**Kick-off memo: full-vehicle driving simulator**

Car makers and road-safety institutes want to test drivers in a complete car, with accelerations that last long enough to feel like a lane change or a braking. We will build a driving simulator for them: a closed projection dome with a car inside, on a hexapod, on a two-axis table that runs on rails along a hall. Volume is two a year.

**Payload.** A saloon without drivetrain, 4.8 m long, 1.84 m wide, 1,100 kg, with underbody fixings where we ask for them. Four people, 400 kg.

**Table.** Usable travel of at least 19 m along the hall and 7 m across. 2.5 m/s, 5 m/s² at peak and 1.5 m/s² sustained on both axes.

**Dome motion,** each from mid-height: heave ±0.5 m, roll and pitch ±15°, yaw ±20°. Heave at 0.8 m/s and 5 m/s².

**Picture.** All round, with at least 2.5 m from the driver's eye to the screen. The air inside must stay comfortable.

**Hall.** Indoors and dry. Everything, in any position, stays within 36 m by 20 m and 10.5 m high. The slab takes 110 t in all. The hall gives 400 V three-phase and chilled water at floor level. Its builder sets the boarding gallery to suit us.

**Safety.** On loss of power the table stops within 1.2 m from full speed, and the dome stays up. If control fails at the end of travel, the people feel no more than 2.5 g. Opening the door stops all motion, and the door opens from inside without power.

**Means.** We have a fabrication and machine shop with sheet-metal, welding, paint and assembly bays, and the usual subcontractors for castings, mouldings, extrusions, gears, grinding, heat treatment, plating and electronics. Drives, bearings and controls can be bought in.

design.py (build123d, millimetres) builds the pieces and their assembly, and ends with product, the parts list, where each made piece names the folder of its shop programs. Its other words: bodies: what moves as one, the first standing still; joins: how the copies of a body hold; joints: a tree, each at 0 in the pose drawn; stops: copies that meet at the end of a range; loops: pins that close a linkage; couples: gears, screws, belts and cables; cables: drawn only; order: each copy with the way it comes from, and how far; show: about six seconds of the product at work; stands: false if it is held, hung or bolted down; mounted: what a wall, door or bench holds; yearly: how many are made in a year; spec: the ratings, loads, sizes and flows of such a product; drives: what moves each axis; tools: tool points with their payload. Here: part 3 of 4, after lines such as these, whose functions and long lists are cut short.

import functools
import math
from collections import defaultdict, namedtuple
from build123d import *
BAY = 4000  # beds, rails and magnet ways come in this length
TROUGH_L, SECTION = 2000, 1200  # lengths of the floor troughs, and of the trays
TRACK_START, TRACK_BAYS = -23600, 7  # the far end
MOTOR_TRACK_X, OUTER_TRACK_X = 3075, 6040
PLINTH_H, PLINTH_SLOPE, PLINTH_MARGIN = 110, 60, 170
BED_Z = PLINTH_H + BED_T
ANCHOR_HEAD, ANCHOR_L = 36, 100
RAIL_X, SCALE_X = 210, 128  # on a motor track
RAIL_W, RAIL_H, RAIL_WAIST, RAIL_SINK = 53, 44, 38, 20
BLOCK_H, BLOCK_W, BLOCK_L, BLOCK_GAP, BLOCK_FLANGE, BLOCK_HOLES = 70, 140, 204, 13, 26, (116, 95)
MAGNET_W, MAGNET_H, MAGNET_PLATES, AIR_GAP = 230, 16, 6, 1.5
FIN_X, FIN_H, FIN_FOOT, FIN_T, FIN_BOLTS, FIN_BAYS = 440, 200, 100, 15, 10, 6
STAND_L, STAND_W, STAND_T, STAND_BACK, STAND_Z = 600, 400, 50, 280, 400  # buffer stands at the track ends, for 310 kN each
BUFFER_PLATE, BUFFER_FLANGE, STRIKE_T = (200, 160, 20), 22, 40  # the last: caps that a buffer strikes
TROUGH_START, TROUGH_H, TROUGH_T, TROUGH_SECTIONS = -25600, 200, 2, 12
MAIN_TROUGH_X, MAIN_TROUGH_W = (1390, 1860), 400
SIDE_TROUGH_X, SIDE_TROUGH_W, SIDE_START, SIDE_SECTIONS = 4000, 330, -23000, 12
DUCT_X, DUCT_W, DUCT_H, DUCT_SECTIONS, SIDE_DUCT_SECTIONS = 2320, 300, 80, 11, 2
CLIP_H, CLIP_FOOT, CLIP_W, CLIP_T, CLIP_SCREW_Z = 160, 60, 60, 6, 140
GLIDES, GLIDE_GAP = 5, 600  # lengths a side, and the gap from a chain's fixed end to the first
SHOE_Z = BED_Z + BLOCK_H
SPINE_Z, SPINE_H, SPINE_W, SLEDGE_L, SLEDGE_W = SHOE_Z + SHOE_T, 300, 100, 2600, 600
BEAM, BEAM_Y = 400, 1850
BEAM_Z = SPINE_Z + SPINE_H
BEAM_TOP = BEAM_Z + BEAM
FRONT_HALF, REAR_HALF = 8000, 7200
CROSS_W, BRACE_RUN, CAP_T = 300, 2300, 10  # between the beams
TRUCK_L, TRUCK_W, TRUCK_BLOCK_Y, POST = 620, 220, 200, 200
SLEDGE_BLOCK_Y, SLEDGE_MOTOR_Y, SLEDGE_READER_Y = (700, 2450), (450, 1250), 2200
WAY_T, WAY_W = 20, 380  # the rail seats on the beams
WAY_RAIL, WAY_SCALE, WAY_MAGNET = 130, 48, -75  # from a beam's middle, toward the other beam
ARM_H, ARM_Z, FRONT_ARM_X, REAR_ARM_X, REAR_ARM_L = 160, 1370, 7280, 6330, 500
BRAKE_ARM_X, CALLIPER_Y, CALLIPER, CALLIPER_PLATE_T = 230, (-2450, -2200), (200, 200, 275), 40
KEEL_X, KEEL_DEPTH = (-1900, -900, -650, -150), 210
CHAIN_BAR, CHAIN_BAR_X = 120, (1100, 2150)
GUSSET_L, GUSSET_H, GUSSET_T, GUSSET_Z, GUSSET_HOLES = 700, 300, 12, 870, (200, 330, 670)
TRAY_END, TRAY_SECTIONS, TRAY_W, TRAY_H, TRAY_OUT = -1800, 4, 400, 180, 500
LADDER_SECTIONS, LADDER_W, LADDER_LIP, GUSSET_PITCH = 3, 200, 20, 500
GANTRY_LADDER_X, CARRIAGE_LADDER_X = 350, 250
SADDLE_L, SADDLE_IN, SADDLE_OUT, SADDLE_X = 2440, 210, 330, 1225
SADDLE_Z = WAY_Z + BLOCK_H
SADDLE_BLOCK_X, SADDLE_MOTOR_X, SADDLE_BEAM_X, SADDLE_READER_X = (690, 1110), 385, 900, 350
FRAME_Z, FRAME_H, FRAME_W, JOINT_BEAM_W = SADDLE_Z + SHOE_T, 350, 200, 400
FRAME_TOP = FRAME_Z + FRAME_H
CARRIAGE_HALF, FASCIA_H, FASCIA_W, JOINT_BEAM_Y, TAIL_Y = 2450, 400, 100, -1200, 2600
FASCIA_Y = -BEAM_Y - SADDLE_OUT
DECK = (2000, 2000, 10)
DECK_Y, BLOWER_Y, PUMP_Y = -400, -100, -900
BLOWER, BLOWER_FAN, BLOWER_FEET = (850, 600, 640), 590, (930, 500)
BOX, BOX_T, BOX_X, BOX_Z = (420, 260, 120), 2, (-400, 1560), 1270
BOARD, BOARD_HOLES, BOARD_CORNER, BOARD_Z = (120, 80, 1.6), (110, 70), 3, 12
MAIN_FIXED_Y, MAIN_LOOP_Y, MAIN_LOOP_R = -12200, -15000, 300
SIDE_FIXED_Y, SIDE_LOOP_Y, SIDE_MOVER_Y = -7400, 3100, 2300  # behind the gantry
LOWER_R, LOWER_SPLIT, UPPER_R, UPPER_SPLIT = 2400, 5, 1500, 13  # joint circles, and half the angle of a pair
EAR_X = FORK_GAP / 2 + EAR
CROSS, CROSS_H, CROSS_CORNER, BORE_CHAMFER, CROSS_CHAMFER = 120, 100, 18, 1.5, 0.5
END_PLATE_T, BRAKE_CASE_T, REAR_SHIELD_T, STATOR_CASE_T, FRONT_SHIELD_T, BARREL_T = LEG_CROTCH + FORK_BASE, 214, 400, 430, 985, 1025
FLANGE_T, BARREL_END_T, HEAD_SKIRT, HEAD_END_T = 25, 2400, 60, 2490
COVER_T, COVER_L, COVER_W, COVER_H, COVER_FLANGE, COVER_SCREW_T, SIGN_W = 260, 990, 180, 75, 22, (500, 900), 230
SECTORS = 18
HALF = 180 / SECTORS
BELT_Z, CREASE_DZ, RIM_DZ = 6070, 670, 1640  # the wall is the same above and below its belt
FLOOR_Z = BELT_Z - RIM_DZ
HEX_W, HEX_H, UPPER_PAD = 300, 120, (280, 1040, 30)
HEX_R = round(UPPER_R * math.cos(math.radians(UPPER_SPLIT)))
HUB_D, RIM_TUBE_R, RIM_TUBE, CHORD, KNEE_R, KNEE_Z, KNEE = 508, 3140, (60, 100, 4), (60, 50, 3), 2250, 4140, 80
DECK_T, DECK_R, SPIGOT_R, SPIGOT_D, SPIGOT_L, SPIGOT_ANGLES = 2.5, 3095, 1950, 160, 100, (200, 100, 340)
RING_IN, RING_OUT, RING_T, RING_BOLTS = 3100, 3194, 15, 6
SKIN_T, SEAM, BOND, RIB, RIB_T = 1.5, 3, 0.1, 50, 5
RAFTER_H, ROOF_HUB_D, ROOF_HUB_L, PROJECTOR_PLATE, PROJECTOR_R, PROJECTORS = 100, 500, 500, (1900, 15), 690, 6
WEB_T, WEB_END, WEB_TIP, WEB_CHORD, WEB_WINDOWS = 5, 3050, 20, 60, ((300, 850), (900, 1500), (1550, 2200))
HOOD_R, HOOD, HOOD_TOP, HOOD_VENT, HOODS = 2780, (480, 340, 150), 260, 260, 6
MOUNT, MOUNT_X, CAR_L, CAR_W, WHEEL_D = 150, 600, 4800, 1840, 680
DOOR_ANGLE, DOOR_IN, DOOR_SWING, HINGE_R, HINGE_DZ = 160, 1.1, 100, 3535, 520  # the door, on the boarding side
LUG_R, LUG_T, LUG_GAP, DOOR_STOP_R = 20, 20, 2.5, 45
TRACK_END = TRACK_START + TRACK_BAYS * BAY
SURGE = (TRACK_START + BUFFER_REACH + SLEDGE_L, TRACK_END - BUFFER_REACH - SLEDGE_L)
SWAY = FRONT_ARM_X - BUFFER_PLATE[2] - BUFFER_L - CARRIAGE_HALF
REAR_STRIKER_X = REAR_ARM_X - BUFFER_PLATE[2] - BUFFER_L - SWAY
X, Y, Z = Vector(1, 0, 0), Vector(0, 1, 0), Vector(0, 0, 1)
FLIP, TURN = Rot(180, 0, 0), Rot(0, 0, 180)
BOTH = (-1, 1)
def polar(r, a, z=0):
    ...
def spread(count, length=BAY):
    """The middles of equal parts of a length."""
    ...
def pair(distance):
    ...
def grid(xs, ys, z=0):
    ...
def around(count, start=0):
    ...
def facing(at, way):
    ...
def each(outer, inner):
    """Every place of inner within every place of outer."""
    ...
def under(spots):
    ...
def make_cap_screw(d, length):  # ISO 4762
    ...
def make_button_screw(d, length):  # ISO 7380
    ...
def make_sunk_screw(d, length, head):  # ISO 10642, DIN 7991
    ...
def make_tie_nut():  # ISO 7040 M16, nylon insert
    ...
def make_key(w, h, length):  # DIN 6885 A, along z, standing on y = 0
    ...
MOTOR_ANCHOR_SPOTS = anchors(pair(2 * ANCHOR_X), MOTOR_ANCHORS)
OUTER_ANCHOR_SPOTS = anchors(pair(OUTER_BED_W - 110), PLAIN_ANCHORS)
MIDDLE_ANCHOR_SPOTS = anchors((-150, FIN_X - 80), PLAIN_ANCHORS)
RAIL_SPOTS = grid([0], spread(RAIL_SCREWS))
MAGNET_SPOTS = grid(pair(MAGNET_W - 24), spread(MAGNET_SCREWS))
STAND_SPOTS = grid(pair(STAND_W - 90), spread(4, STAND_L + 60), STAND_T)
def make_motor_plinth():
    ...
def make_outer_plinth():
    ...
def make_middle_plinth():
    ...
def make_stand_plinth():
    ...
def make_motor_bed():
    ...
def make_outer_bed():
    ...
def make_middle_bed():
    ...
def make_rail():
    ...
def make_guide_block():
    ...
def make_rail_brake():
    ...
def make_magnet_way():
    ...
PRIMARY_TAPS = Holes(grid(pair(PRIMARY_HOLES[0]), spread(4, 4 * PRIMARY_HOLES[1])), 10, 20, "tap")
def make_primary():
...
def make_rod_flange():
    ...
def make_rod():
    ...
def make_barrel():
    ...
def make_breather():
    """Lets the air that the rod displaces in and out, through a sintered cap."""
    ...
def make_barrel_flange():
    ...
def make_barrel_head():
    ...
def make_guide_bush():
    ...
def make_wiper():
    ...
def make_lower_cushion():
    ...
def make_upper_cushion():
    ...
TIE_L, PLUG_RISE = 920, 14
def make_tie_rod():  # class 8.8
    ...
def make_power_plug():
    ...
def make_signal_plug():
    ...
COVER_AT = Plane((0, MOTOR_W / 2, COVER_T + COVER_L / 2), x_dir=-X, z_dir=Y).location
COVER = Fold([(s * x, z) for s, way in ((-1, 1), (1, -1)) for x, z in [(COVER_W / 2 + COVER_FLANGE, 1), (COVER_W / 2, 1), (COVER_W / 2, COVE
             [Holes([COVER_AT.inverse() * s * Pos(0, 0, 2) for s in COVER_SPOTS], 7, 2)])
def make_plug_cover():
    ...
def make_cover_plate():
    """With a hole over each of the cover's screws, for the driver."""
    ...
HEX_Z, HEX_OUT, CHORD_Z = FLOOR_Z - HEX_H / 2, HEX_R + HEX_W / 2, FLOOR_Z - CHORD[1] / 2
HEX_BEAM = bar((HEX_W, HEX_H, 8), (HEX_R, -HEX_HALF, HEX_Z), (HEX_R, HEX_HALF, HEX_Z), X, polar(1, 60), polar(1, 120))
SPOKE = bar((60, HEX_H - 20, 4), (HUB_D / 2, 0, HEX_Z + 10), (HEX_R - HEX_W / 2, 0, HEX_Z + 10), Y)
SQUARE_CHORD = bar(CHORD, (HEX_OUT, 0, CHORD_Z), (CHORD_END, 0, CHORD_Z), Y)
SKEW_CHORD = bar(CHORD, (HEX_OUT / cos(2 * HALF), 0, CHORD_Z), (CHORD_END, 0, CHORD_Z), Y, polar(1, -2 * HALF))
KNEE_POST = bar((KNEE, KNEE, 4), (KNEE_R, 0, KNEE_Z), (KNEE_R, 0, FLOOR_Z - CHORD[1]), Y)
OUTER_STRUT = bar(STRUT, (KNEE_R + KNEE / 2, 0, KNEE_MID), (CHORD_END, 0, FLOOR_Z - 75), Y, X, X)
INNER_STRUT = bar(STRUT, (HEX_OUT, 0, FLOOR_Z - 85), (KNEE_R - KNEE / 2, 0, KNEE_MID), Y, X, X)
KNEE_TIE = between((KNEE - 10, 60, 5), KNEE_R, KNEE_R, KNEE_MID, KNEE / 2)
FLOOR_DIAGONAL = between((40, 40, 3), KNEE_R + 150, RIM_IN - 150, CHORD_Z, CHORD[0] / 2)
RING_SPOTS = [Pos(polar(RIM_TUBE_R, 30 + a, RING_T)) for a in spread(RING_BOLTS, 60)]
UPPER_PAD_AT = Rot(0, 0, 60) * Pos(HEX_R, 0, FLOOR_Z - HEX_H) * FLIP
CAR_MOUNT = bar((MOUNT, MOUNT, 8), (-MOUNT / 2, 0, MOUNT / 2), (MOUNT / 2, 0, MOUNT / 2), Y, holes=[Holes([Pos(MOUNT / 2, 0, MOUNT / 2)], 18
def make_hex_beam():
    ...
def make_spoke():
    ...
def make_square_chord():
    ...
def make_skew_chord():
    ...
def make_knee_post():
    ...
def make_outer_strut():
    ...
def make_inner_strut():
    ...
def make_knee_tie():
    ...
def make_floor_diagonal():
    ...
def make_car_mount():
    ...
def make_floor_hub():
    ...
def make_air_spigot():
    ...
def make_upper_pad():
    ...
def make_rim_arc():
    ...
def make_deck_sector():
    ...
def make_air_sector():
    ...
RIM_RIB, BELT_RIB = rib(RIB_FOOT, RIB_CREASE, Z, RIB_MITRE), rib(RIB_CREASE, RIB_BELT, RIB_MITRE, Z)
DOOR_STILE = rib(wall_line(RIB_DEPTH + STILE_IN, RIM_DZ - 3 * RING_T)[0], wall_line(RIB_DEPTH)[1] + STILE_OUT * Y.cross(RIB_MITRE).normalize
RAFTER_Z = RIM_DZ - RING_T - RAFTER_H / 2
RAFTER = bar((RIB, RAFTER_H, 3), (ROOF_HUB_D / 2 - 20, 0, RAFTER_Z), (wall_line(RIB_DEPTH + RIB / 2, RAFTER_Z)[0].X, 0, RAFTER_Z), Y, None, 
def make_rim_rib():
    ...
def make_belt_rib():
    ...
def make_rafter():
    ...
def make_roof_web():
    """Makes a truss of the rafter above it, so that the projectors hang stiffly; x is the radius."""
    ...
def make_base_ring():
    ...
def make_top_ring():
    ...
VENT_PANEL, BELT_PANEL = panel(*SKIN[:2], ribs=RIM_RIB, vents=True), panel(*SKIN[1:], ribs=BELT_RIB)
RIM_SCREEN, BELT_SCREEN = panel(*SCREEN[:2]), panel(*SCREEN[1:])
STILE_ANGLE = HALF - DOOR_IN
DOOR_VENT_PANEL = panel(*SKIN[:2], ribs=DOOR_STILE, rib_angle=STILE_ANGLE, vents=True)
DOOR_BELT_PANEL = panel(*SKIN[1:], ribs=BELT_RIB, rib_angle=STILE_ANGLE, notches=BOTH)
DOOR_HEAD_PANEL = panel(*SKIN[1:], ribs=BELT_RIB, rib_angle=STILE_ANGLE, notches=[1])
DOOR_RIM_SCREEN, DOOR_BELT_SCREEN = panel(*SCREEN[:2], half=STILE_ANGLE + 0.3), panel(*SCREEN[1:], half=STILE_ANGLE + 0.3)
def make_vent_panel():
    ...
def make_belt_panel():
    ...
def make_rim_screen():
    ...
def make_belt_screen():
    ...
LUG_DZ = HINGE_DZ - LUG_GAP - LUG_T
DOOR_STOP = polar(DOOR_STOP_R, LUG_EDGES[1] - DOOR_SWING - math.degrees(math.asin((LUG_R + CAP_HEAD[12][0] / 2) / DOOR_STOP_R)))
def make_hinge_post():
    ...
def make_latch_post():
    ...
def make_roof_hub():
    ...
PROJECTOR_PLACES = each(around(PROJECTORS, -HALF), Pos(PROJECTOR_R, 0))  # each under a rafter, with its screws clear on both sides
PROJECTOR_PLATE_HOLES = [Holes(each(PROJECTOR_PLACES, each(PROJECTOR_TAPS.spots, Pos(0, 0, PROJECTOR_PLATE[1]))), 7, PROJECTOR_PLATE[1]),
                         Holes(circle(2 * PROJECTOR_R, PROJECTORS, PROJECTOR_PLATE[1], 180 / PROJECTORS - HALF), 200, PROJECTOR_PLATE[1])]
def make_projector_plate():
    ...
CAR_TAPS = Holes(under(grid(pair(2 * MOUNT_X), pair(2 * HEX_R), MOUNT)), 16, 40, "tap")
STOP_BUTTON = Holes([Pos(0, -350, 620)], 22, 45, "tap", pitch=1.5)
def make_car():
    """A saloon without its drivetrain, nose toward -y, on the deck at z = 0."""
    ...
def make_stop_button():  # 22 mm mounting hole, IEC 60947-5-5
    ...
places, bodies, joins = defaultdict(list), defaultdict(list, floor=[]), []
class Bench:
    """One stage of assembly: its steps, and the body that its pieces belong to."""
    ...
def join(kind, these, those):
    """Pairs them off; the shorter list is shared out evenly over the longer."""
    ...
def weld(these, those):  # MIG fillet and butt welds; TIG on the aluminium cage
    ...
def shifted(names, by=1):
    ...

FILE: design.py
# piece: standard, thread, length. Cap screws are of class 12.9; all screws go in with medium-strength thread locker.
SCREWS = {"Rail screw": ("ISO4762", 14, 40), "Block screw": ("ISO4762", 14, 45), "Magnet screw": ("ISO4762", 8, 20), "Fin screw": ("ISO4762", 16, 45), "Buffer screw": ("ISO4762", 16, 40),
          "Stand screw": ("ISO4762", 20, 100), "Primary screw": ("ISO4762", 10, 40), "Reader screw": ("ISO4762", 5, 35), "Bracket screw": ("ISO4762", 8, 16), "Sheet screw": ("ISO7380", 6, 10),
          "Foot screw": ("ISO4762", 20, 65), "Trunnion screw": ("ISO4762", 8, 25), "Fork screw": ("ISO4762", 10, 60), "Thrust screw": ("ISO4762", 8, 65), "Nut screw": ("ISO4762", 12, 140),
          "Brake screw": ("ISO4762", 8, 120), "Encoder screw": ("ISO4762", 4, 12), "Rod screw": ("ISO10642", 10, 45), "Head screw": ("ISO10642", 8, 16), "Frame screw": ("ISO4762", 10, 20),
          "Panel screw": ("ISO7380", 5, 10), "Projector screw": ("ISO4762", 6, 25), "Board screw": ("ISO4762", 3, 8), "Anchor screw": ("DIN7991", 20, ANCHOR_L),
          "Calliper screw": ("ISO4762", 20, 65), "Car screw": ("ISO4762", 16, 30), "Stop screw": ("ISO4762", 12, 20)}


def make_screw(piece):
    standard, d, length = SCREWS[piece]
    if standard in ("ISO10642", "DIN7991"):
        return make_sunk_screw(d, length, ANCHOR_HEAD if standard == "DIN7991" else 2.24 * d)
    return make_cap_screw(d, length) if standard == "ISO4762" else make_button_screw(d, length)


def bays(xs, count=TRACK_BAYS, start=TRACK_START, z=0, length=BAY):
    return grid(xs, [start + (k + 0.5) * length for k in range(count)], z)


def sections(xs, count, start=TROUGH_START):
    return bays(xs, count, start, 0, TROUGH_L)


def lay_rails(bench, spots):
    bench.put("Rail", spots, rounds=2)
    bench.screw("Rail screw", each(spots, each(RAIL_SPOTS, Pos(0, 0, RAIL_H - RAIL_SINK))))


def lay_magnets(bench, spots, then=()):
    ways = bench.put("Magnet way", spots, Z, 100, then=then)
    bench.screw("Magnet screw", each(spots, each(MAGNET_SPOTS, Pos(0, 0, MAGNET_H - 9))), then=then)
    return ways


def fit_buffer(bench, at):
    """On the buffer plate at that place; gives the buffer's rod."""
    seat = at * Pos(0, 0, BUFFER_PLATE[2])
    rod = bench.unit([("Buffer body", None), ("Buffer rod", None)], seat.z_axis.direction, 100, seat)[1]
    bench.screw("Buffer screw", each([seat], BUFFER_SPOTS))
    return rod


def hang_motors(bench, motors, readers, switches, sensed):
    """The primaries, and a scale reader and a limit switch under each shoe plate that is sensed."""
    primaries = bench.put("Primary", motors, -Z, 100)
    bench.screw("Primary screw", hung(motors, PRIMARY_TAPS))
    bench.put("Scale reader", each(sensed, readers), -Z, 100)
    bench.screw("Reader screw", each(sensed, hung(readers, READER_TAPS)))
    bench.put("Limit switch", each(sensed, switches), Z, SWITCH_L + 10)
    return primaries


# ---------------------------------------------------------------- floor
site = Bench("site", "floor")
MOTOR_XS, OUTER_XS = pair(2 * MOTOR_TRACK_X), pair(2 * OUTER_TRACK_X)
TRACK_XS = (OUTER_XS[0], MOTOR_XS[0], 0, MOTOR_XS[1], OUTER_XS[1])
mounted, beds = [], {}
for kind, xs, spots in (("Motor", MOTOR_XS, MOTOR_ANCHOR_SPOTS), ("Outer", OUTER_XS, OUTER_ANCHOR_SPOTS), ("Middle", [0], MIDDLE_ANCHOR_SPOTS)):
    mounted += site.put(f"{kind} plinth", bays(xs), rounds=2)
    beds[kind] = site.put(f"{kind} bed", bays(xs, z=PLINTH_H))
    site.screw("Anchor screw", each(bays(xs, z=PLINTH_H), spots))
lay_rails(site, bays([*OUTER_XS, 0, *(x + u for x in MOTOR_XS for u in pair(2 * RAIL_X))], z=BED_Z))
floor_magnets = lay_magnets(site, bays(MOTOR_XS, z=BED_Z))
join("glue", site.put("Scale tape", bays([x + SCALE_X for x in MOTOR_XS], z=BED_Z), rounds=2), beds["Motor"])
join("glue", site.put("Limit flag", grid([x - SCALE_X - 17 for x in MOTOR_XS], [SLEDGE_READER_Y + y - math.copysign(FLAG_MID, y) for y in SURGE], BED_Z)),
     [beds["Motor"][k * TRACK_BAYS + end] for k in (0, 1) for end in (1, TRACK_BAYS - 1)])
FINS = bays([FIN_X], FIN_BAYS, z=BED_Z)
site.put("Brake fin", FINS)
site.screw("Fin screw", each(FINS, FIN_HOLES[0].spots))

MAIN_TROUGHS = sections(MAIN_TROUGH_X, TROUGH_SECTIONS)
SIDE_TROUGHS = sections(pair(2 * SIDE_TROUGH_X), SIDE_SECTIONS, SIDE_START + SIDE_DUCT_SECTIONS * TROUGH_L)
CLIPS = [(at, s, MAIN_TROUGH_W) for at, s in zip(MAIN_TROUGHS, [-1] * TROUGH_SECTIONS + [1] * TROUGH_SECTIONS)] + [(at, s, SIDE_TROUGH_W) for at in SIDE_TROUGHS for s in BOTH]
CLIPS = [at * Pos(s * w / 2, 0) * Rot(0, 0, 90 - 90 * s) for at, s, w in CLIPS]
site.put("Main trough", each(MAIN_TROUGHS, Rot(0, 0, 90)))
site.put("Side trough", each(SIDE_TROUGHS, Rot(0, 0, 90)))
GLIDE_RAILS = each(sections(MAIN_TROUGH_X, GLIDES, MAIN_FIXED_Y + GLIDE_GAP), each([Pos(), TURN], Pos(TROUGH_T - MAIN_TROUGH_W / 2, 0, GLIDE_Z)))
site.put("Glide rail", GLIDE_RAILS)
site.screw("Sheet screw", each(GLIDE_RAILS, each(GLIDE_RAIL.holes[0].spots, Pos(0, 0, TROUGH_T))))
for s in BOTH:
    mounted += site.put("Trough clip", [at for at in CLIPS if at.x_axis.direction.X * s > 0], Vector(s, 0, 1).normalized(), 35)
site.screw("Sheet screw", each(CLIPS, facing((-TROUGH_T, 0, CLIP_SCREW_Z), -X)))
mounted += site.put("Duct cover", each(sections([DUCT_X], DUCT_SECTIONS) + sections(pair(2 * SIDE_TROUGH_X), SIDE_DUCT_SECTIONS, SIDE_START), Pos(0, 0, DUCT_H) * Rot(0, 0, 90) * FLIP))

TRUCKS = grid((*OUTER_XS, 0), pair(2 * BEAM_Y), SHOE_Z)
SLEDGES = each(grid(MOTOR_XS, [0], SHOE_Z), [Pos(), TURN])
site.put("Guide block", each(each(TRUCKS, TRUCK_BLOCKS) + each(SLEDGES, SLEDGE_BLOCKS), Pos(0, 0, -BLOCK_H)), Y, TRACK_END + SLEDGE_L + BLOCK_L, "gantry")

# ---------------------------------------------------------------- gantry
gantry = Bench("gantry", "gantry")
front = gantry.put("Front beam", each(grid([k * FRONT_HALF / 2 for k in range(-2, 2)], [-BEAM_Y]), FRONT_BEAM.place), rounds=2)
cross = gantry.put("Cross beam", each(grid(TRACK_XS, [0]), CROSS_BEAM.place))
rear = gantry.put("Rear beam", each(grid([k * REAR_HALF / 2 for k in range(-2, 2)], [BEAM_Y]), REAR_BEAM.place), rounds=2)
BAY_XS = [(a + b) / 2 for a, b in zip(TRACK_XS, TRACK_XS[1:])]
braces = gantry.put("Brace", [Pos(x, 0, BEAM_MID) * Rot(0, 180 * (k % 2), 0) * Pos(0, 0, -BEAM_MID) * BRACE.place for k, x in enumerate(BAY_XS)])


def beams_at(xs, row=front, half=FRONT_HALF):
    return [row[min(int((x + half) // (half / 2)), 3)] for x in xs]


for row, half, lean in ((front, FRONT_HALF, -1), (rear, REAR_HALF, 1)):
    weld(row[:-1], row[1:])
    weld(cross, beams_at(TRACK_XS, row, half))
    weld(braces, beams_at([x + lean * (-1) ** k * BRACE_RUN / 2 for k, x in enumerate(BAY_XS)], row, half))
beam_caps = gantry.put("Beam cap", [Plane((s * half, y, BEAM_MID), x_dir=s * Y, z_dir=s * X).location for y, half in ((-BEAM_Y, FRONT_HALF), (BEAM_Y, REAR_HALF)) for s in BOTH], None, 100)
weld(beam_caps, [front[0], front[-1], rear[0], rear[-1]])
FRONT_WAYS = each(grid(spread(4, 4 * BAY), [-BEAM_Y], BEAM_TOP), Rot(0, 0, 90))
REAR_WAYS = each(grid(spread(3, 3 * BAY), [BEAM_Y], BEAM_TOP), Rot(0, 0, -90))
way_plates = gantry.put("Way plate", FRONT_WAYS + REAR_WAYS)
weld(way_plates[:4], front)
weld([way_plates[k] for k in (4, 4, 5, 5, 6, 6)], [rear[k] for k in (0, 1, 1, 2, 2, 3)])
spines = gantry.put("Spine", each(grid(MOTOR_XS, [0]), SPINE.place), -Z)
weld(spines, beams_at(MOTOR_XS))
weld(spines, beams_at(MOTOR_XS, rear, REAR_HALF))
brake_arm = gantry.put("Brake arm", BRAKE_ARM.place, -Z)
weld(brake_arm, beams_at([BRAKE_ARM_X]))
SPINE_ENDS = [(x, s) for x in MOTOR_XS for s in BOTH] + [(BRAKE_ARM_X, -1)]
spine_caps = gantry.put("Spine cap", [Plane((x, s * (SLEDGE_L - STRIKE_T), SPINE_Z + SPINE_H / 2), x_dir=-s * X, z_dir=s * Y).location for x, s in SPINE_ENDS], None, 100)
weld(spine_caps, [spines[0], spines[0], spines[1], spines[1], brake_arm[0]])
side_arms = gantry.put("Side arm", [Pos(0, 2 * SIDE_MOVER_Y) * TURN * SIDE_ARM.place, SIDE_ARM.place], -Z)
weld(side_arms, spines)
weld(gantry.put("Sledge plate", SLEDGES, -Z), spines)
pedestals = gantry.put("Pedestal", each(TRUCKS, Pos(0, 0, -SHOE_Z) * PEDESTAL.place), -Z)
weld(pedestals, [beams_at([at.position.X], *((front, FRONT_HALF) if at.position.Y < 0 else (rear, REAR_HALF)))[0] for at in TRUCKS])
weld(gantry.put("Truck plate", TRUCKS, -Z), pedestals)
weld(gantry.put("Truck rib", each(grid(OUTER_XS, [0]), TRUCK_RIB.place), -Y), beams_at(OUTER_XS))
calliper_plate = gantry.put("Calliper plate", Pos(0, 0, BEAM_Z), -Y, 700)
weld(calliper_plate, brake_arm)
weld(gantry.put("Keel", Plane((0, 30 - BEAM_FACE + GUSSET_T, BEAM_Z), x_dir=X, z_dir=-Y).location, -Z), beams_at([KEEL_X[1]]))
chain_arms = gantry.put("Chain arm", each(grid((CHAIN_BAR_X[0] + 70, CHAIN_BAR_X[1] - 70), [0]), CHAIN_ARM.place), -Z)
weld(chain_arms, beams_at(CHAIN_BAR_X))
weld(gantry.put("Chain stay", CHAIN_STAY.place, Vector(1, -1, 0).normalized()), [chain_arms[1], front[2]])
weld(chain_arms, gantry.put("Chain beam", CHAIN_BEAM.place, -Y))
SIDES = [TURN, Pos()]
buffer_seats = []
post_pads = gantry.put("Post pad", grid(pair(2 * REAR_POST_X), [BEAM_Y], BEAM_TOP))
weld(post_pads, [rear[0], rear[-1]])
for piece, post, arm, y, tip, ground in (("Front", FRONT_POST, FRONT_ARM, -ARM_Y, FRONT_ARM_X, beam_caps[:2]), ("Rear", REAR_POST, REAR_ARM, ARM_Y, REAR_ARM_X, post_pads)):
    ends = each([Pos(0, y)], SIDES)
    posts, arms = gantry.put(f"{piece} post", each(ends, post.place)), gantry.put(f"{piece} arm", each(ends, arm.place))
    seats = each(ends, Plane((tip, 0, ARM_Z), x_dir=Y, z_dir=-X).location)
    weld(posts, ground)
    weld(arms, posts)
    weld(gantry.put("Buffer plate", seats, None, 100), arms)
    weld(gantry.put("Arm cap", each(ends, Plane((tip + arm.length, 0, ARM_Z), x_dir=Y, z_dir=X).location), None, 100), arms)
    buffer_seats += seats
TRAY_XS, GANTRY_LADDER_XS = [TRAY_END - (k + 0.5) * SECTION for k in range(TRAY_SECTIONS)], [GANTRY_LADDER_X + x for x in LADDER_XS]
GUSSET_XS = [x + u for x in TRAY_XS + GANTRY_LADDER_XS for u in pair(GUSSET_PITCH)]
for s, row, half in ((-1, front, FRONT_HALF), (1, rear, REAR_HALF)):
    weld(gantry.put("Gusset", [Plane((x - s * GUSSET_T / 2, s * BEAM_FACE, GUSSET_Z), x_dir=s * Y, z_dir=s * X).location for x in GUSSET_XS], s * Y, 800), beams_at(GUSSET_XS, row, half))
SURGE_MOTORS = [[Pos(x, y, SHOE_Z) * hand for y in sorted(s * y for s in BOTH for y in SLEDGE_MOTOR_Y)] for x, hand in zip(MOTOR_XS, SIDES)]  # ports outward
surge_motors = hang_motors(gantry, SURGE_MOTORS[0] + SURGE_MOTORS[1], SLEDGE_READER, SLEDGE_SWITCH, SLEDGES[::2])
gantry.put("Calliper", each(CALLIPERS, Pos(0, 0, BEAM_Z)), -Z)
gantry.screw("Calliper screw", each([Pos(0, 0, BEAM_Z)], CALLIPER_PLATE_HOLES[0].spots))
TRAYS = grid(TRAY_XS, pair(2 * TRAY_Y), GUSSET_Z)
LADDER_Y = BEAM_FACE + GUSSET_HOLES[0]
GANTRY_LADDERS = [Pos(x, s * LADDER_Y, GUSSET_Z) * Rot(0, 0, -90 * s) for s in BOTH for x in GANTRY_LADDER_XS]
gantry.put("Chain tray", TRAYS)
gantry.put("Cable tray", GANTRY_LADDERS)
gantry.screw("Sheet screw", each(TRAYS, CHAIN_TRAY.holes[0].spots) + each(GANTRY_LADDERS, LADDER.holes[0].spots))
lay_rails(gantry, each(FRONT_WAYS + REAR_WAYS, Pos(WAY_RAIL, 0, WAY_T)))
cross_magnets = lay_magnets(gantry, each(FRONT_WAYS + REAR_WAYS, Pos(WAY_MAGNET, 0, WAY_T)), [100 * Z, -BAY * Y])
join("glue", gantry.put("Scale tape", each(FRONT_WAYS + REAR_WAYS, Pos(WAY_SCALE, 0, WAY_T)), rounds=2), way_plates)
SADDLES = [Pos(x, -BEAM_Y, SADDLE_Z) * Rot(0, 0, 90) for x in pair(2 * SADDLE_X)] + [Pos(0, BEAM_Y, SADDLE_Z) * Rot(0, 0, -90)]
join("glue", gantry.put("Limit flag", [Pos(s * (SWAY - FLAG_MID), 0, -BLOCK_H) * at * SADDLE_SWITCH[0] for at in SADDLES[1:] for s in BOTH]), [way_plates[k] for k in (1, 3, 4, 6)])
gantry.step([name for piece, spots in (("Guide block", SADDLE_BLOCKS), ("Rail brake", SADDLE_BRAKE))
             for name in gantry.name_copies(piece, each(SADDLES, each(spots, Pos(0, 0, -BLOCK_H))), "carriage")], X, 2 * FRONT_HALF)
sway_rods = [fit_buffer(gantry, seat) for seat in buffer_seats]

site.take(gantry, Z, 1500)
site.screw("Block screw", each(TRUCKS, TRUCK_HOLES[0].spots), "gantry", [-300 * X, 2 * BAY * Y])
site.screw("Block screw", each(SLEDGES, SLEDGE_HOLES[0].spots), "gantry", [100 * Z, 2 * BAY * Y])
site.put("Side chain", SIDE_CHAINS, Y, SIDE_LOOP_Y - SIDE_FIXED_Y + 2000, "gantry")
site.put("Main chain", MAIN_CHAINS, Z, 60, "gantry", then=[-400 * Y, 1500 * Z])
site.screw("Bracket screw", MAIN_CHAIN_SCREWS, "gantry")
site.screw("Bracket screw", SIDE_CHAIN_SCREWS, "gantry", [100 * Z, BAY * Y])
CONNECTORS = each(grid(MAIN_TROUGH_X, [TROUGH_START + TROUGH_SECTIONS * TROUGH_L + 100]), TURN) + [Pos(s * (SIDE_TROUGH_X + 500), SIDE_START - 300) * Rot(0, 0, 90 * s) for s in BOTH]
mounted += site.put("Floor connector", CONNECTORS, Z, 100)

STANDS = [Pos(x, TRACK_START - STAND_L / 2) for x in MOTOR_XS] + [Pos(x, TRACK_END + STAND_L / 2) * TURN for x in MOTOR_XS]
STAND_FACE = STAND_L / 2 - STAND_BACK

mounted += site.put("Stand plinth", STANDS)
stand_feet = site.put("Stand foot", each(STANDS, Pos(0, 0, PLINTH_H)))
stand_posts = site.put("Stand post", each(STANDS, Pos(0, STAND_FACE - POST / 2, PLINTH_H) * STAND_POST.place))
STAND_SEATS = each(STANDS, Plane((0, STAND_FACE, STAND_Z), x_dir=X, z_dir=Y).location)
weld(stand_posts, stand_feet)
weld(site.put("Buffer plate", STAND_SEATS, None, 100), stand_posts)
site.screw("Stand screw", each(STANDS, each(STAND_SPOTS, Pos(0, 0, PLINTH_H))))
surge_rods = [fit_buffer(site, seat) for seat in STAND_SEATS]

# ---------------------------------------------------------------- carriage
carriage = Bench("carriage", "carriage")
joint_beam = carriage.put("Joint beam", JOINT_BEAM.place)
stubs = carriage.put("Stub", each(grid(STUB_X, [0]), STUB.place))
fascia = carriage.put("Fascia", FASCIA.place)
runners = carriage.put("Runner", each(grid(pair(2 * SADDLE_BEAM_X), [0]), RUNNER.place))
tail_beam = carriage.put("Tail beam", TAIL_BEAM.place)
flanks = carriage.put("Flank", [Pos(0, 0, 2 * FRAME_MID) * Rot(0, 180, 0) * FLANK.place, FLANK.place])
for these, those in ((stubs, joint_beam), (stubs, fascia), (runners, joint_beam), (runners, tail_beam), (flanks, joint_beam), (flanks, runners)):
    weld(these, those)


def end_caps(piece, x, y, z, t=CAP_T):
    return carriage.put(piece, each(each([Pos(0, y)], SIDES), Plane((x - t, 0, z), x_dir=Y, z_dir=X).location), None, 100)


weld(end_caps("Fascia cap", CARRIAGE_HALF, FASCIA_Y + FASCIA_W / 2, FRAME_Z + FASCIA_H / 2), fascia)
weld(end_caps("Joint beam cap", LOWER_R, JOINT_BEAM_Y, FRAME_MID), joint_beam)
striker_caps = []
for piece, striker, x, y, ground in (("Front striker", FRONT_STRIKER, CARRIAGE_HALF, -ARM_Y, [stubs[1], stubs[3]]), ("Rear striker", REAR_STRIKER, REAR_STRIKER_X, ARM_Y, runners)):
    strikers = carriage.put(piece, each(each([Pos(0, y)], SIDES), striker.place))
    striker_caps += end_caps("Striker cap", x, y, STRIKER_Z, STRIKE_T)
    weld(strikers, ground)
    weld(striker_caps[-2:], strikers)
saddles, saddle_ribs = [], []
for number, at in enumerate(SADDLES, 1):  # each rib is welded on while both its sides are open
    ribbed = carriage.aside(f"saddle {number}")
    saddles += ribbed.put("Saddle", at)
    saddle_ribs += ribbed.put("Saddle rib", at * SADDLE_RIB.place)
    carriage.take(ribbed, -Z)
weld(saddle_ribs, saddles)
weld(stubs + runners, saddle_ribs)
weld(stubs + runners, saddles)
weld(saddles[:2], fascia)
weld(carriage.put("Lower pad", each([Rot(0, 0, a) for a in PAIRS], LOWER_PAD)), [joint_beam[0], joint_beam[0], tail_beam[0]])
carriage_deck = carriage.put("Carriage deck", Pos(0, DECK_Y, FRAME_TOP))
hose_post = carriage.put("Hose post", HOSE_POST.place)
weld(carriage_deck, runners + joint_beam + hose_post)
weld(carriage.put("Hose bar", HOSE_BAR.place), hose_post)
movers = carriage.put("Front mover", FRONT_MOVER.place, -Y) + carriage.put("Rear mover", REAR_MOVER.place)
weld(movers, [fascia[0], runners[0]])
sway_motors = hang_motors(carriage, each(SADDLES, SADDLE_MOTORS), SADDLE_READER, SADDLE_SWITCH, SADDLES[1:])
carriage.put("Cable tray", CARRIAGE_LADDERS)
carriage.screw("Sheet screw", each(CARRIAGE_LADDERS, LADDER.holes[0].spots))
carriage.put("Junction box", BOXES, None, 200)
carriage.put("Earth bar", EARTH_BARS, None, 50)
carriage.screw("Bracket screw", each(BOXES, BOX_SPOTS) + each(EARTH_BARS, EARTH_BAR_HOLES[0].spots))
carriage.put("Gland", each(BOXES, BOX_GLANDS), None, 20)
carriage.put("Brake board", each(BOXES, BOARD_AT), None, 200)
carriage.screw("Board screw", each(BOXES, each(BOX_BOARD_TAPS.spots, Pos(0, 0, BOARD[2]))))
carriage.put("Terminal row", each(BOXES, TERMINALS_AT * Pos(0, 0, 8)), None, 200)
carriage.screw("Panel screw", each(BOXES, each(BOX_RAIL_TAPS.spots, Pos(0, 0, 2))))
carriage.put("Junction lid", each(BOXES, Pos(0, 0, BOX[2])), None, 50)
carriage.screw("Sheet screw", each(BOXES, each(BOX_LID_TAPS.spots, Pos(0, 0, BOX_T))))
BLOWER_AT, PUMP_AT = Pos(0, BLOWER_Y, FRAME_TOP + DECK[2]), Pos(0, PUMP_Y, FRAME_TOP + DECK[2])
carriage.step(carriage.name_copies("Blower case", BLOWER_AT) + carriage.name_copies("Blower fan", BLOWER_AT * facing((0, -BLOWER[1] / 2, BLOWER[2] / 2), -Y)), Z, 1000)
carriage.put("Pump", PUMP_AT)
carriage.screw("Frame screw", each([BLOWER_AT], BLOWER_SPOTS) + each([PUMP_AT], PUMP_SPOTS))
carriage.put("Foot fork", [foot for _, foot, _ in LEGS])
carriage.screw("Foot screw", each([foot for _, foot, _ in LEGS], FOOT_SPOTS))
site.take(carriage, Z, 1500)
site.screw("Block screw", each(SADDLES, SADDLE_HOLES[0].spots), "carriage")
site.put("Cross chain", CROSS_CHAINS, Z, 1, "carriage", then=[-2 * FRONT_HALF * X])
site.screw("Bracket screw", CROSS_CHAIN_SCREWS, "carriage")


# ---------------------------------------------------------------- legs
def pin(bench, fork_at, body):
    """Two trunnions through the ears of that fork."""
    ears = each([fork_at], EARS)
    bench.put("Thrust washer", each(ears, Pos(0, 0, CROSS / 2 - EAR_X)), None, 150, body)
    bench.put("Trunnion", ears, None, 150, body)
    bench.put("Trunnion screw", each(ears, PIN_HOLES[0].spots), None, 30, body)


def cross_in(leg, name, at, way):
    block = leg.aside(name, f"{leg.name} {name}")
    core = block.put("Cross block", at)
    join("press", block.put("Needle bearing", each([at], each(CROSS_FACES, Pos(0, 0, -1))), None, 40), core)
    leg.take(block, way, 200)


def build_leg(number, frame, top):
    name = f"leg {number}"
    barrel, rod, screw = f"{name} barrel", f"{name} rod", f"{name} screw"
    leg = Bench(name, barrel, frame)
    lean, tilt = lean_axis(frame, top), top.x_axis.direction
    twist = Rot(0, 0, math.degrees(math.atan2(-lean.dot(frame.x_axis.direction), lean.dot(frame.y_axis.direction))))  # the rod turns with its top fork
    leg.put("Rod", twist, body=rod)
    leg.put("Rod flange", twist, -Z, body=rod)
    leg.screw("Rod screw", each([twist], ROD_SCREW_SPOTS), rod)
    piston = leg.aside("piston", rod)
    join("glue", piston.put("Piston", twist), piston.put("Guide band", travel=150))
    leg.take(piston, -Z, 200)
    shaft, nut = leg.name_copies("Ball screw", Pos(), screw) + leg.name_copies("Ball nut", twist, rod)
    leg.step([shaft, nut], leg.way(-Z), 1400)
    leg.screw("Nut screw", each([twist], NUT_HOLES.spots), rod)
    join("press", leg.put("Steady bush", body=screw), [shaft])  # greased, and driven on through the rod's open end

    front_end = leg.aside("front shield")
    shield_copy = front_end.put("Front shield")
    front_end.unit([("Thrust outer ring", barrel), ("Thrust inner ring", screw)], Z, 100)
    front_end.screw("Thrust screw", THRUST_HOLES.spots)
    join("glue", front_end.put("Lower cushion", travel=150), shield_copy)
    leg.take(front_end, -Z, 900)
    leg.put("Lock nut", way=-Z, travel=800, body=screw)
    join("press", leg.put("Rotor key", ROTOR_KEY_AT, Y, 40, screw), [shaft])
    stator_case = leg.aside("stator")
    case_copy = stator_case.put("Stator case")
    stator_case.unit([("Stator", barrel), ("Rotor", screw)], Z, 600)
    join("glue", [f"Stator-{number}"], case_copy)
    leg.take(stator_case, -Z, 800)
    leg.put("Rotor nut", way=-Z, travel=300, body=screw)
    rear_end = leg.aside("rear shield")
    rear_end.put("Rear shield")
    inner = rear_end.unit([("Tail outer ring", barrel), ("Tail inner ring", screw)], Z, 60)[1]  # the outer ring slides in its seat as the shaft warms
    join("press", [inner], [shaft])
    leg.take(rear_end, -Z, 200)
    join("press", leg.put("Brake key", BRAKE_KEY_AT, Y, 150, screw), [shaft])
    leg.unit([("Brake body", barrel), ("Brake disc", screw)], -Z, 180)
    leg.screw("Brake screw", BRAKE_HOLES.spots)
    join("press", leg.unit([("Encoder body", barrel), ("Encoder hub", screw)], -Z, 60)[1:], [shaft])
    leg.screw("Encoder screw", ENCODER_HOLES.spots)
    leg.put("Brake case", way=-Z, travel=200)
    lower_fork, upper_fork = Plane((0, 0, 0), x_dir=Y, z_dir=-Z).location, twist * Plane((0, 0, LEG_L), x_dir=Y, z_dir=Z).location
    leg.put("End plate", way=-Z, travel=50)

    tube = leg.aside("barrel")
    weld(tube.put("Barrel"), tube.put("Barrel flange", Pos(0, 0, BARREL_T), -Z, 50))
    leg.take(tube, Z, 1900)
    leg.put("Tie rod", each(TIES, Pos(0, 0, (END_PLATE_T + BARREL_T + FLANGE_T + TIE_L) / 2)), -Z, TIE_L)
    leg.put("Tie nut", each(TIES, Pos(0, 0, BARREL_T + FLANGE_T)) + under(each(TIES, Pos(0, 0, END_PLATE_T))), None, 35)
    head = leg.aside("head")
    head_copy = head.put("Barrel head")
    join("press", head.put("Guide bush", travel=100) + head.put("Wiper", travel=30), head_copy)
    join("glue", head.put("Upper cushion", way=-Z, travel=100), head_copy)
    leg.take(head, Z, 500)
    leg.screw("Head screw", HEAD_SPOTS)
    leg.put("Breather", BREATHER_AT, None, 30)
    leg.put("Power plug", POWER_PLUG, None, 30)
    leg.put("Signal plug", SIGNAL_PLUG, None, 30)
    cover = leg.put("Plug cover", COVER_AT, None, 100)
    leg.screw("Sheet screw", each([COVER_AT], COVER.holes[0].spots))
    join("glue", leg.put("Cover plate", COVER_AT * Pos(0, 0, COVER_H + COVER.t / 2), None, 50), cover)

    upper_cross, top_fork = frame.inverse() * Plane(top.position, x_dir=tilt, z_dir=tilt.cross(lean)).location, frame.inverse() * top
    for at, body, cross_name, cross_at, way in ((lower_fork, barrel, "lower cross", Pos(), -Z), (upper_fork, rod, "upper cross", upper_cross, Z)):
        leg.put("Leg fork", at, None, 50, body)
        leg.screw("Fork screw", each([at], LEG_FORK_HOLES.spots), body)
        cross_in(leg, cross_name, cross_at, way)
        pin(leg, at, body)
    leg.put("Top fork", top_fork, -top_fork.z_axis.direction, 200, "dome")
    pin(leg, top_fork, "dome")
    return leg


for number, (frame, foot, top) in enumerate(LEGS, 1):
    site.take(build_leg(number, frame, top), frame.z_axis.direction, 400)
    pin(site, foot, "carriage")

# ---------------------------------------------------------------- dome floor
floor = Bench("dome floor", "dome")
FLATS, SEAMS = around(6, 30), around(SECTORS, HALF)
hexagon = floor.put("Hex beam", each(FLATS, HEX_BEAM.place), rounds=2)
weld(hexagon, shifted(hexagon))
spokes = floor.put("Spoke", each(FLATS, SPOKE.place))
hub = floor.put("Floor hub", Pos(0, 0, FLOOR_Z - HEX_H))
weld(spokes, hexagon)
weld(spokes, hub)
weld(floor.put("Upper pad", each([Rot(0, 0, a) for a in PAIRS], UPPER_PAD_AT), -Z), [hexagon[(a + 30) // 60 % 6] for a in PAIRS])
OVER = Pos(0, 0, 2 * CHORD_Z) * FLIP  # turns a top chord over
square = floor.put("Square chord", each(FLATS, SQUARE_CHORD.place))
skew = floor.put("Skew chord", each(FLATS, [Rot(0, 0, -2 * HALF) * OVER * SKEW_CHORD.place, Rot(0, 0, 2 * HALF) * SKEW_CHORD.place]))
chords = [name for k in range(6) for name in (skew[2 * k], square[k], skew[2 * k + 1])]
weld(chords, hexagon)
rim = floor.put("Rim arc", each(around(6), Pos(0, 0, FLOOR_Z - RIM_TUBE[1] / 2)), rounds=2)
weld(rim, shifted(rim))
weld(chords, rim)
diagonals = floor.put("Floor diagonal", [at * (Rot(0, 0, 2 * HALF) * OVER if k % 2 else Pos()) * FLOOR_DIAGONAL.place for k, at in enumerate(SEAMS)])
knees = floor.put("Knee post", each(SEAMS, KNEE_POST.place), -Z)
weld(knees, chords)
ties = floor.put("Knee tie", each(SEAMS, KNEE_TIE.place), -Z)
for these, those in ((diagonals, chords), (diagonals, shifted(chords)), (ties, knees), (ties, shifted(knees))):
    weld(these, those)
struts = floor.put("Outer strut", each(SEAMS, OUTER_STRUT.place), -Z)
weld(struts, knees)
weld(struts, rim)
struts = floor.put("Inner strut", each(FLATS, INNER_STRUT.place), -Z)
weld(struts, knees[1::3])
weld(struts, hexagon)
SECTOR_ANGLES = [round(2 * HALF * k) for k in range(1, SECTORS + 1)]
deck = {a: floor.put("Air sector" if a in SPIGOT_ANGLES else "Deck sector", Pos(0, 0, FLOOR_Z) * Rot(0, 0, a))[0] for a in SECTOR_ANGLES}
weld(list(deck.values()), chords)
weld(list(deck.values()), shifted(chords))
weld(floor.put("Air spigot", [Pos(polar(SPIGOT_R, a, FLOOR_Z - SPIGOT_L)) for a in SPIGOT_ANGLES], -Z), [deck[a] for a in SPIGOT_ANGLES])
CAR_AT = Pos(0, 0, FLOOR_Z + DECK_T)
weld([deck[a] for a in (60, 120, 240, 300)], [hexagon[1], hexagon[4]])  # under the car's mounts
weld(floor.put("Car mount", each([CAR_AT], each(grid(pair(2 * MOUNT_X), pair(2 * HEX_R)), Rot(0, 0, 90) * CAR_MOUNT.place))), [deck[a] for a in (240, 120, 300, 60)])
site.take(floor, Z, 800)
for _, _, top in LEGS:  # the screws come in under the nearest corner of the hexagon
    corner = 60 * round(math.degrees(math.atan2(top.position.Y, top.position.X)) / 60)
    site.screw("Foot screw", each([top], TOP_FORK_HOLES.spots), "dome", [polar(BAY, corner, -900)])
site.put("Car", CAR_AT, Z, 500, "dome")
site.put("Stop button", CAR_AT * STOP_BUTTON.spots[0], Z, 550, "dome", then=[2 * DECK_R * X])
site.screw("Car screw", each([CAR_AT], each(CAR_TAPS.spots, Pos(0, 0, 8))), "dome")

# ---------------------------------------------------------------- dome wall and roof, built aside and craned over the car
shell = Bench("dome shell", "dome", Pos(0, 0, BELT_Z))
base_ring = shell.put("Base ring", each(around(6), Pos(0, 0, -RIM_DZ)), rounds=2)
weld(base_ring, shifted(base_ring))
rib_rows = []
for piece, member, half in (("Rim rib", RIM_RIB, Pos()), ("Belt rib", BELT_RIB, Pos()), ("Belt rib", BELT_RIB, FLIP), ("Rim rib", RIM_RIB, FLIP)):
    row = shell.put(piece, each(SEAMS, half * member.place))
    weld(row, rib_rows[-1] if rib_rows else base_ring)
    rib_rows.append(row)
rafters = [shell.put("Rafter", at * RAFTER.place, -at.x_axis.direction, 60, then=[300 * Z])[0] for at in SEAMS]
weld(rafters, row)
HUB_Z = RIM_DZ - RING_T - RAFTER_H - ROOF_HUB_L
roof_hub = shell.put("Roof hub", Pos(0, 0, HUB_Z), -Z)
weld(rafters, roof_hub)
top_ring = shell.put("Top ring", each(around(6), Pos(0, 0, RIM_DZ - RING_T)), rounds=2)
weld(top_ring, shifted(top_ring))
weld(row, top_ring)
INWARD = [-2 * RIM_DZ * Z]


def clad(bench, angle, half, skin, screen, ribs):
    """One band of one sector: the screen is bonded to the ribs with polyurethane, and the skin is screwed on."""
    at = Rot(0, 0, angle) * half
    join("glue", bench.put(screen, at * PANELS[screen].place, -polar(1, angle), 700, then=INWARD), ribs)
    beside_door = (angle - DOOR_ANGLE) / (2 * HALF)  # these two pass behind the door's posts
    bench.put(skin, at * PANELS[skin].place, polar(1, angle), 15, then=[polar(40 * beside_door, angle + 90), polar(200, angle)] if abs(beside_door) == 1 else ())
    bench.screw("Panel screw", each([at * PANELS[skin].place], PANELS[skin].screws))


PANELS = {"Vent panel": VENT_PANEL, "Belt panel": BELT_PANEL, "Rim screen": RIM_SCREEN, "Belt screen": BELT_SCREEN, "Door vent panel": DOOR_VENT_PANEL, "Door belt panel": DOOR_BELT_PANEL,
          "Door head panel": DOOR_HEAD_PANEL, "Door rim screen": DOOR_RIM_SCREEN, "Door belt screen": DOOR_BELT_SCREEN}
DOOR_AT, DOOR_SEAM = Rot(0, 0, DOOR_ANGLE), SECTOR_ANGLES.index(DOOR_ANGLE)
HINGE_AT, LATCH_AT = (DOOR_AT * side * Rot(0, 0, -HALF) * Pos(HINGE_R, 0) for side in (Pos(), FLIP))
weld(shell.put("Hinge post", each([HINGE_AT], [Pos(0, 0, -HINGE_DZ - LUG_T), Pos(0, 0, HINGE_DZ)]), HINGE_AT.x_axis.direction), [rib_rows[1][DOOR_SEAM], rib_rows[2][DOOR_SEAM]])
weld(shell.put("Latch post", LATCH_AT * Pos(0, 0, HINGE_DZ), LATCH_AT.x_axis.direction), [rib_rows[1][DOOR_SEAM + 1]])
for band, (skin, screen, half) in enumerate((("Vent panel", "Rim screen", Pos()), ("Belt panel", "Belt screen", Pos()), ("Belt panel", "Belt screen", FLIP), ("Vent panel", "Rim screen", FLIP))):
    for k, a in enumerate(SECTOR_ANGLES):
        if a != DOOR_ANGLE or band == 3:
            clad(shell, a, half, skin, screen, shifted(rib_rows[band], k)[:2])
webs = shell.put("Roof web", each(SEAMS, Plane((0, WEB_T / 2, RAFTER_Z - RAFTER_H / 2), x_dir=X, z_dir=-Y).location), -Z)
weld(webs, rafters)
weld(webs, roof_hub)
PLATE_AT = Pos(0, 0, HUB_Z - PROJECTOR_PLATE[1])
weld(shell.put("Projector plate", PLATE_AT, -Z), roof_hub)
shell.put("Projector", each([PLATE_AT], PROJECTOR_PLACES), -Z)
shell.put("Projector screw", each([PLATE_AT], PROJECTOR_PLATE_HOLES[0].spots), Z, ROOF_HUB_L + 2 * RAFTER_H)

door = shell.aside("door", "door")
STILES = [DOOR_AT * Rot(0, 0, s * STILE_ANGLE) for s in BOTH]
stiles = [door.put(piece, each(STILES, half * member.place)) for piece, member, half in (("Door stile", DOOR_STILE, Pos()), ("Belt rib", BELT_RIB, Pos()), ("Belt rib", BELT_RIB, FLIP))]
weld(stiles[0] + stiles[1], stiles[1] + stiles[2])
weld(door.put("Hinge lug", each([HINGE_AT], [Pos(0, 0, -LUG_DZ - LUG_T), Pos(0, 0, LUG_DZ)]), HINGE_AT.x_axis.direction), [stiles[1][0], stiles[2][0]])
weld(door.put("Latch lug", LATCH_AT * Pos(0, 0, LUG_DZ), LATCH_AT.x_axis.direction), [stiles[1][1]])
for skin, screen, half, ribs in zip(("Door vent panel", "Door belt panel", "Door head panel"), ("Door rim screen", "Door belt screen", "Door belt screen"), (Pos(), Pos(), FLIP), stiles):
    clad(door, DOOR_ANGLE, half, skin, screen, ribs)
shell.take(door, polar(1, DOOR_ANGLE))
HINGE_SEATS = each([HINGE_AT], [Pos(0, 0, -HINGE_DZ), Pos(0, 0, HINGE_DZ) * FLIP])
shell.put("Hinge washer", HINGE_SEATS[0], HINGE_AT.x_axis.direction, 100)  # the lower hinge bears the door
for seat in HINGE_SEATS:
    shell.put("Hinge pin", seat, None, 50, then=[500 * HINGE_AT.x_axis.direction])
door_stop = shell.screw("Stop screw", each([HINGE_AT * Pos(DOOR_STOP)], [Pos(0, 0, -HINGE_DZ), Pos(0, 0, HINGE_DZ) * FLIP]), then=[500 * HINGE_AT.x_axis.direction])
BOLT_AT = LATCH_AT * Pos(0, 0, HINGE_DZ + LUG_T)
bolt = shell.unit([("Bolt body", "dome"), ("Bolt pin", "door bolt")], -Z, 45, BOLT_AT)
ROOF_AT = Pos(0, 0, RIM_DZ - RING_T + BOND)
roof = {a: shell.put("Roof sector" if a % (360 // HOODS) else "Hood sector", ROOF_AT * Rot(0, 0, a), Z, 100)[0] for a in SECTOR_ANGLES}
join("glue", list(roof.values()), rafters)
join("glue", list(roof.values()), shifted(rafters))
join("glue", shell.put("Roof cap", ROOF_AT * Pos(0, 0, SKIN_T + BOND), Z, 100), list(roof.values())[::3])
HOOD_ANGLES = [a for a in SECTOR_ANGLES if a % (360 // HOODS) == 0]
join("glue", shell.put("Roof hood", [ROOF_AT * Rot(0, 0, a) * Pos(HOOD_R, 0, SKIN_T + BOND) * Rot(0, 0, 90) for a in HOOD_ANGLES], Z, 100), [roof[a] for a in HOOD_ANGLES])
site.take(shell, Z, 2000)
site.screw("Frame screw", each(around(6), under(each(RING_SPOTS, Pos(0, 0, FLOOR_Z - RING_T - RIM_TUBE[2])))), "dome", [-300 * Z])


def copies(piece, part):
    return [at * part for at in places[piece]]


if __name__ == "__main__":
    assembly = Compound(children=[
        *copies("Motor plinth", make_motor_plinth()),  # Motor plinth
        *copies("Motor bed", make_motor_bed()),  # Motor bed
        *copies("Anchor screw", make_screw("Anchor screw")),  # Anchor screw
        *copies("Outer plinth", make_outer_plinth()),  # Outer plinth
        *copies("Outer bed", make_outer_bed()),  # Outer bed
        *copies("Middle plinth", make_middle_plinth()),  # Middle plinth
        *copies("Middle bed", make_middle_bed()),  # Middle bed
        *copies("Rail", make_rail()),  # Rail
        *copies("Rail screw", make_screw("Rail screw")),  # Rail screw
        *copies("Magnet way", make_magnet_way()),  # Magnet way
        *copies("Magnet screw", make_screw("Magnet screw")),  # Magnet screw
        *copies("Scale tape", make_scale_tape()),  # Scale tape
        *copies("Limit flag", make_limit_flag()),  # Limit flag
        *copies("Brake fin", make_brake_fin()),  # Brake fin
        *copies("Fin screw", make_screw("Fin screw")),  # Fin screw
        *copies("Main trough", make_main_trough()),  # Main trough
        *copies("Side trough", make_side_trough()),  # Side trough
        *copies("Glide rail", make_glide_rail()),  # Glide rail
        *copies("Trough clip", make_trough_clip()),  # Trough clip
        *copies("Sheet screw", make_screw("Sheet screw")),  # Sheet screw
        *copies("Duct cover", make_duct_cover()),  # Duct cover
        *copies("Guide block", make_guide_block()),  # Guide block
        *copies("Front beam", make_front_beam()),  # Front beam
        *copies("Cross beam", make_cross_beam()),  # Cross beam
        *copies("Rear beam", make_rear_beam()),  # Rear beam
        *copies("Brace", make_brace()),  # Brace
        *copies("Beam cap", make_beam_cap()),  # Beam cap

        *copies("Way plate", make_way_plate()),  # Way plate
        *copies("Spine", make_spine()),  # Spine
        *copies("Brake arm", make_brake_arm()),  # Brake arm
        *copies("Spine cap", make_spine_cap()),  # Spine cap
        *copies("Side arm", make_side_arm()),  # Side arm
        *copies("Sledge plate", make_sledge_plate()),  # Sledge plate
        *copies("Pedestal", make_pedestal()),  # Pedestal
        *copies("Truck plate", make_truck_plate()),  # Truck plate
        *copies("Truck rib", make_truck_rib()),  # Truck rib
        *copies("Calliper plate", make_calliper_plate()),  # Calliper plate
        *copies("Keel", make_keel()),  # Keel
        *copies("Chain arm", make_chain_arm()),  # Chain arm
        *copies("Chain stay", make_chain_stay()),  # Chain stay
        *copies("Chain beam", make_chain_beam()),  # Chain beam
        *copies("Post pad", make_post_pad()),  # Post pad
        *copies("Front post", make_front_post()),  # Front post
        *copies("Front arm", make_front_arm()),  # Front arm
        *copies("Buffer plate", make_buffer_plate()),  # Buffer plate
        *copies("Arm cap", make_arm_cap()),  # Arm cap
        *copies("Rear post", make_rear_post()),  # Rear post
        *copies("Rear arm", make_rear_arm()),  # Rear arm
        *copies("Gusset", make_gusset()),  # Gusset
        *copies("Primary", make_primary()),  # Primary
        *copies("Primary screw", make_screw("Primary screw")),  # Primary screw
        *copies("Scale reader", make_scale_reader()),  # Scale reader
        *copies("Reader screw", make_screw("Reader screw")),  # Reader screw
        *copies("Limit switch", make_limit_switch()),  # Limit switch
        *copies("Calliper", make_calliper()),  # Calliper
        *copies("Calliper screw", make_screw("Calliper screw")),  # Calliper screw
        *copies("Chain tray", make_chain_tray()),  # Chain tray
        *copies("Cable tray", make_cable_tray()),  # Cable tray
        *copies("Rail brake", make_rail_brake()),  # Rail brake
        *copies("Buffer body", make_buffer_body()),  # Buffer body
        *copies("Buffer rod", make_buffer_rod()),  # Buffer rod
        *copies("Buffer screw", make_screw("Buffer screw")),  # Buffer screw
        *copies("Block screw", make_screw("Block screw")),  # Block screw
        *copies("Side chain", make_side_chain()),  # Side chain
        *copies("Main chain", make_main_chain()),  # Main chain
        *copies("Bracket screw", make_screw("Bracket screw")),  # Bracket screw
        *copies("Floor connector", make_floor_connector()),  # Floor connector
        *copies("Stand plinth", make_stand_plinth()),  # Stand plinth
        *copies("Stand foot", make_stand_foot()),  # Stand foot
        *copies("Stand post", make_stand_post()),  # Stand post
        *copies("Stand screw", make_screw("Stand screw")),  # Stand screw
        *copies("Joint beam", make_joint_beam()),  # Joint beam
        *copies("Stub", make_stub()),  # Stub
        *copies("Fascia", make_fascia()),  # Fascia
        *copies("Runner", make_runner()),  # Runner
        *copies("Tail beam", make_tail_beam()),  # Tail beam
        *copies("Flank", make_flank()),  # Flank
        *copies("Fascia cap", make_fascia_cap()),  # Fascia cap
        *copies("Joint beam cap", make_joint_beam_cap()),  # Joint beam cap
        *copies("Front striker", make_front_striker()),  # Front striker
        *copies("Striker cap", make_striker_cap()),  # Striker cap
        *copies("Rear striker", make_rear_striker()),  # Rear striker
        *copies("Saddle", make_saddle()),  # Saddle
        *copies("Saddle rib", make_saddle_rib()),  # Saddle rib
        *copies("Lower pad", make_lower_pad()),  # Lower pad
        *copies("Carriage deck", make_carriage_deck()),  # Carriage deck
        *copies("Hose post", make_hose_post()),  # Hose post
        *copies("Hose bar", make_hose_bar()),  # Hose bar
        *copies("Front mover", make_front_mover()),  # Front mover
        *copies("Rear mover", make_rear_mover()),  # Rear mover
        *copies("Junction box", make_junction_box()),  # Junction box
        *copies("Earth bar", make_earth_bar()),  # Earth bar
        *copies("Gland", make_gland()),  # Gland
        *copies("Brake board", make_brake_board()),  # Brake board
        *copies("Board screw", make_screw("Board screw")),  # Board screw
        *copies("Terminal row", make_terminal_row()),  # Terminal row
        *copies("Panel screw", make_screw("Panel screw")),  # Panel screw
        *copies("Junction lid", make_junction_lid()),  # Junction lid
        *copies("Blower case", make_blower_case()),  # Blower case
        *copies("Blower fan", make_blower_fan()),  # Blower fan
        *copies("Pump", make_pump()),  # Pump
        *copies("Frame screw", make_screw("Frame screw")),  # Frame screw
        *copies("Foot fork", make_foot_fork()),  # Foot fork
        *copies("Foot screw", make_screw("Foot screw")),  # Foot screw
        *copies("Cross chain", make_cross_chain()),  # Cross chain
        *copies("Rod", make_rod()),  # Rod
        *copies("Rod flange", make_rod_flange()),  # Rod flange
        *copies("Rod screw", make_screw("Rod screw")),  # Rod screw
        *copies("Piston", make_piston()),  # Piston
        *copies("Guide band", make_guide_band()),  # Guide band
        *copies("Ball screw", make_ball_screw()),  # Ball screw
        *copies("Ball nut", make_ball_nut()),  # Ball nut
        *copies("Nut screw", make_screw("Nut screw")),  # Nut screw
        *copies("Steady bush", make_steady_bush()),  # Steady bush
        *copies("Front shield", make_front_shield()),  # Front shield
        *copies("Thrust outer ring", make_thrust_outer_ring()),  # Thrust outer ring
        *copies("Thrust inner ring", make_thrust_inner_ring()),  # Thrust inner ring
        *copies("Thrust screw", make_screw("Thrust screw")),  # Thrust screw
        *copies("Lower cushion", make_lower_cushion()),  # Lower cushion
        *copies("Lock nut", make_lock_nut()),  # Lock nut
        *copies("Rotor key", make_key(*ROTOR_KEY)),  # Rotor key
        *copies("Stator case", make_stator_case()),  # Stator case
        *copies("Stator", make_stator()),  # Stator
        *copies("Rotor", make_rotor()),  # Rotor
        *copies("Rotor nut", make_rotor_nut()),  # Rotor nut
        *copies("Rear shield", make_rear_shield()),  # Rear shield
        *copies("Tail outer ring", make_tail_outer_ring()),  # Tail outer ring
        *copies("Tail inner ring", make_tail_inner_ring()),  # Tail inner ring
        *copies("Brake key", make_key(*BRAKE_KEY)),  # Brake key
        *copies("Brake body", make_brake_body()),  # Brake body
        *copies("Brake disc", make_brake_disc()),  # Brake disc
        *copies("Brake screw", make_screw("Brake screw")),  # Brake screw
        *copies("Encoder body", make_encoder_body()),  # Encoder body
        *copies("Encoder hub", make_encoder_hub()),  # Encoder hub
        *copies("Encoder screw", make_screw("Encoder screw")),  # Encoder screw
        *copies("Brake case", make_brake_case()),  # Brake case
        *copies("End plate", make_end_plate()),  # End plate
        *copies("Barrel", make_barrel()),  # Barrel
        *copies("Barrel flange", make_barrel_flange()),  # Barrel flange
        *copies("Tie rod", make_tie_rod()),  # Tie rod
        *copies("Tie nut", make_tie_nut()),  # Tie nut
        *copies("Barrel head", make_barrel_head()),  # Barrel head
        *copies("Guide bush", make_guide_bush()),  # Guide bush
        *copies("Wiper", make_wiper()),  # Wiper
        *copies("Upper cushion", make_upper_cushion()),  # Upper cushion
        *copies("Head screw", make_screw("Head screw")),  # Head screw
        *copies("Breather", make_breather()),  # Breather
        *copies("Power plug", make_power_plug()),  # Power plug
        *copies("Signal plug", make_signal_plug()),  # Signal plug
        *copies("Plug cover", make_plug_cover()),  # Plug cover
        *copies("Cover plate", make_cover_plate()),  # Cover plate
        *copies("Leg fork", make_leg_fork()),  # Leg fork
        *copies("Fork screw", make_screw("Fork screw")),  # Fork screw
        *copies("Cross block", make_cross_block()),  # Cross block
        *copies("Needle bearing", make_needle_bearing()),  # Needle bearing
        *copies("Thrust washer", make_thrust_washer()),  # Thrust washer
        *copies("Trunnion", make_trunnion()),  # Trunnion
        *copies("Trunnion screw", make_screw("Trunnion screw")),  # Trunnion screw
        *copies("Top fork", make_top_fork()),  # Top fork
        *copies("Hex beam", make_hex_beam()),  # Hex beam
        *copies("Spoke", make_spoke()),  # Spoke
        *copies("Floor hub", make_floor_hub()),  # Floor hub
        *copies("Upper pad", make_upper_pad()),  # Upper pad
        *copies("Square chord", make_square_chord()),  # Square chord
        *copies("Skew chord", make_skew_chord()),  # Skew chord
        *copies("Rim arc", make_rim_arc()),  # Rim arc
        *copies("Floor diagonal", make_floor_diagonal()),  # Floor diagonal
        *copies("Knee post", make_knee_post()),  # Knee post
        *copies("Knee tie", make_knee_tie()),  # Knee tie
        *copies("Outer strut", make_outer_strut()),  # Outer strut
        *copies("Inner strut", make_inner_strut()),  # Inner strut
        *copies("Deck sector", make_deck_sector()),  # Deck sector
        *copies("Air sector", make_air_sector()),  # Air sector
        *copies("Air spigot", make_air_spigot()),  # Air spigot
        *copies("Car mount", make_car_mount()),  # Car mount
        *copies("Car", make_car()),  # Car
        *copies("Stop button", make_stop_button()),  # Stop button
        *copies("Car screw", make_screw("Car screw")),  # Car screw
        *copies("Base ring", make_base_ring()),  # Base ring
        *copies("Rim rib", make_rim_rib()),  # Rim rib
        *copies("Belt rib", make_belt_rib()),  # Belt rib
        *copies("Rafter", make_rafter()),  # Rafter
        *copies("Roof hub", make_roof_hub()),  # Roof hub
        *copies("Top ring", make_top_ring()),  # Top ring
        *copies("Hinge post", make_hinge_post()),  # Hinge post
        *copies("Latch post", make_latch_post()),  # Latch post
        *copies("Rim screen", make_rim_screen()),  # Rim screen
        *copies("Vent panel", make_vent_panel()),  # Vent panel
        *copies("Belt screen", make_belt_screen()),  # Belt screen
        *copies("Belt panel", make_belt_panel()),  # Belt panel
        *copies("Roof web", make_roof_web()),  # Roof web
        *copies("Projector plate", make_projector_plate()),  # Projector plate
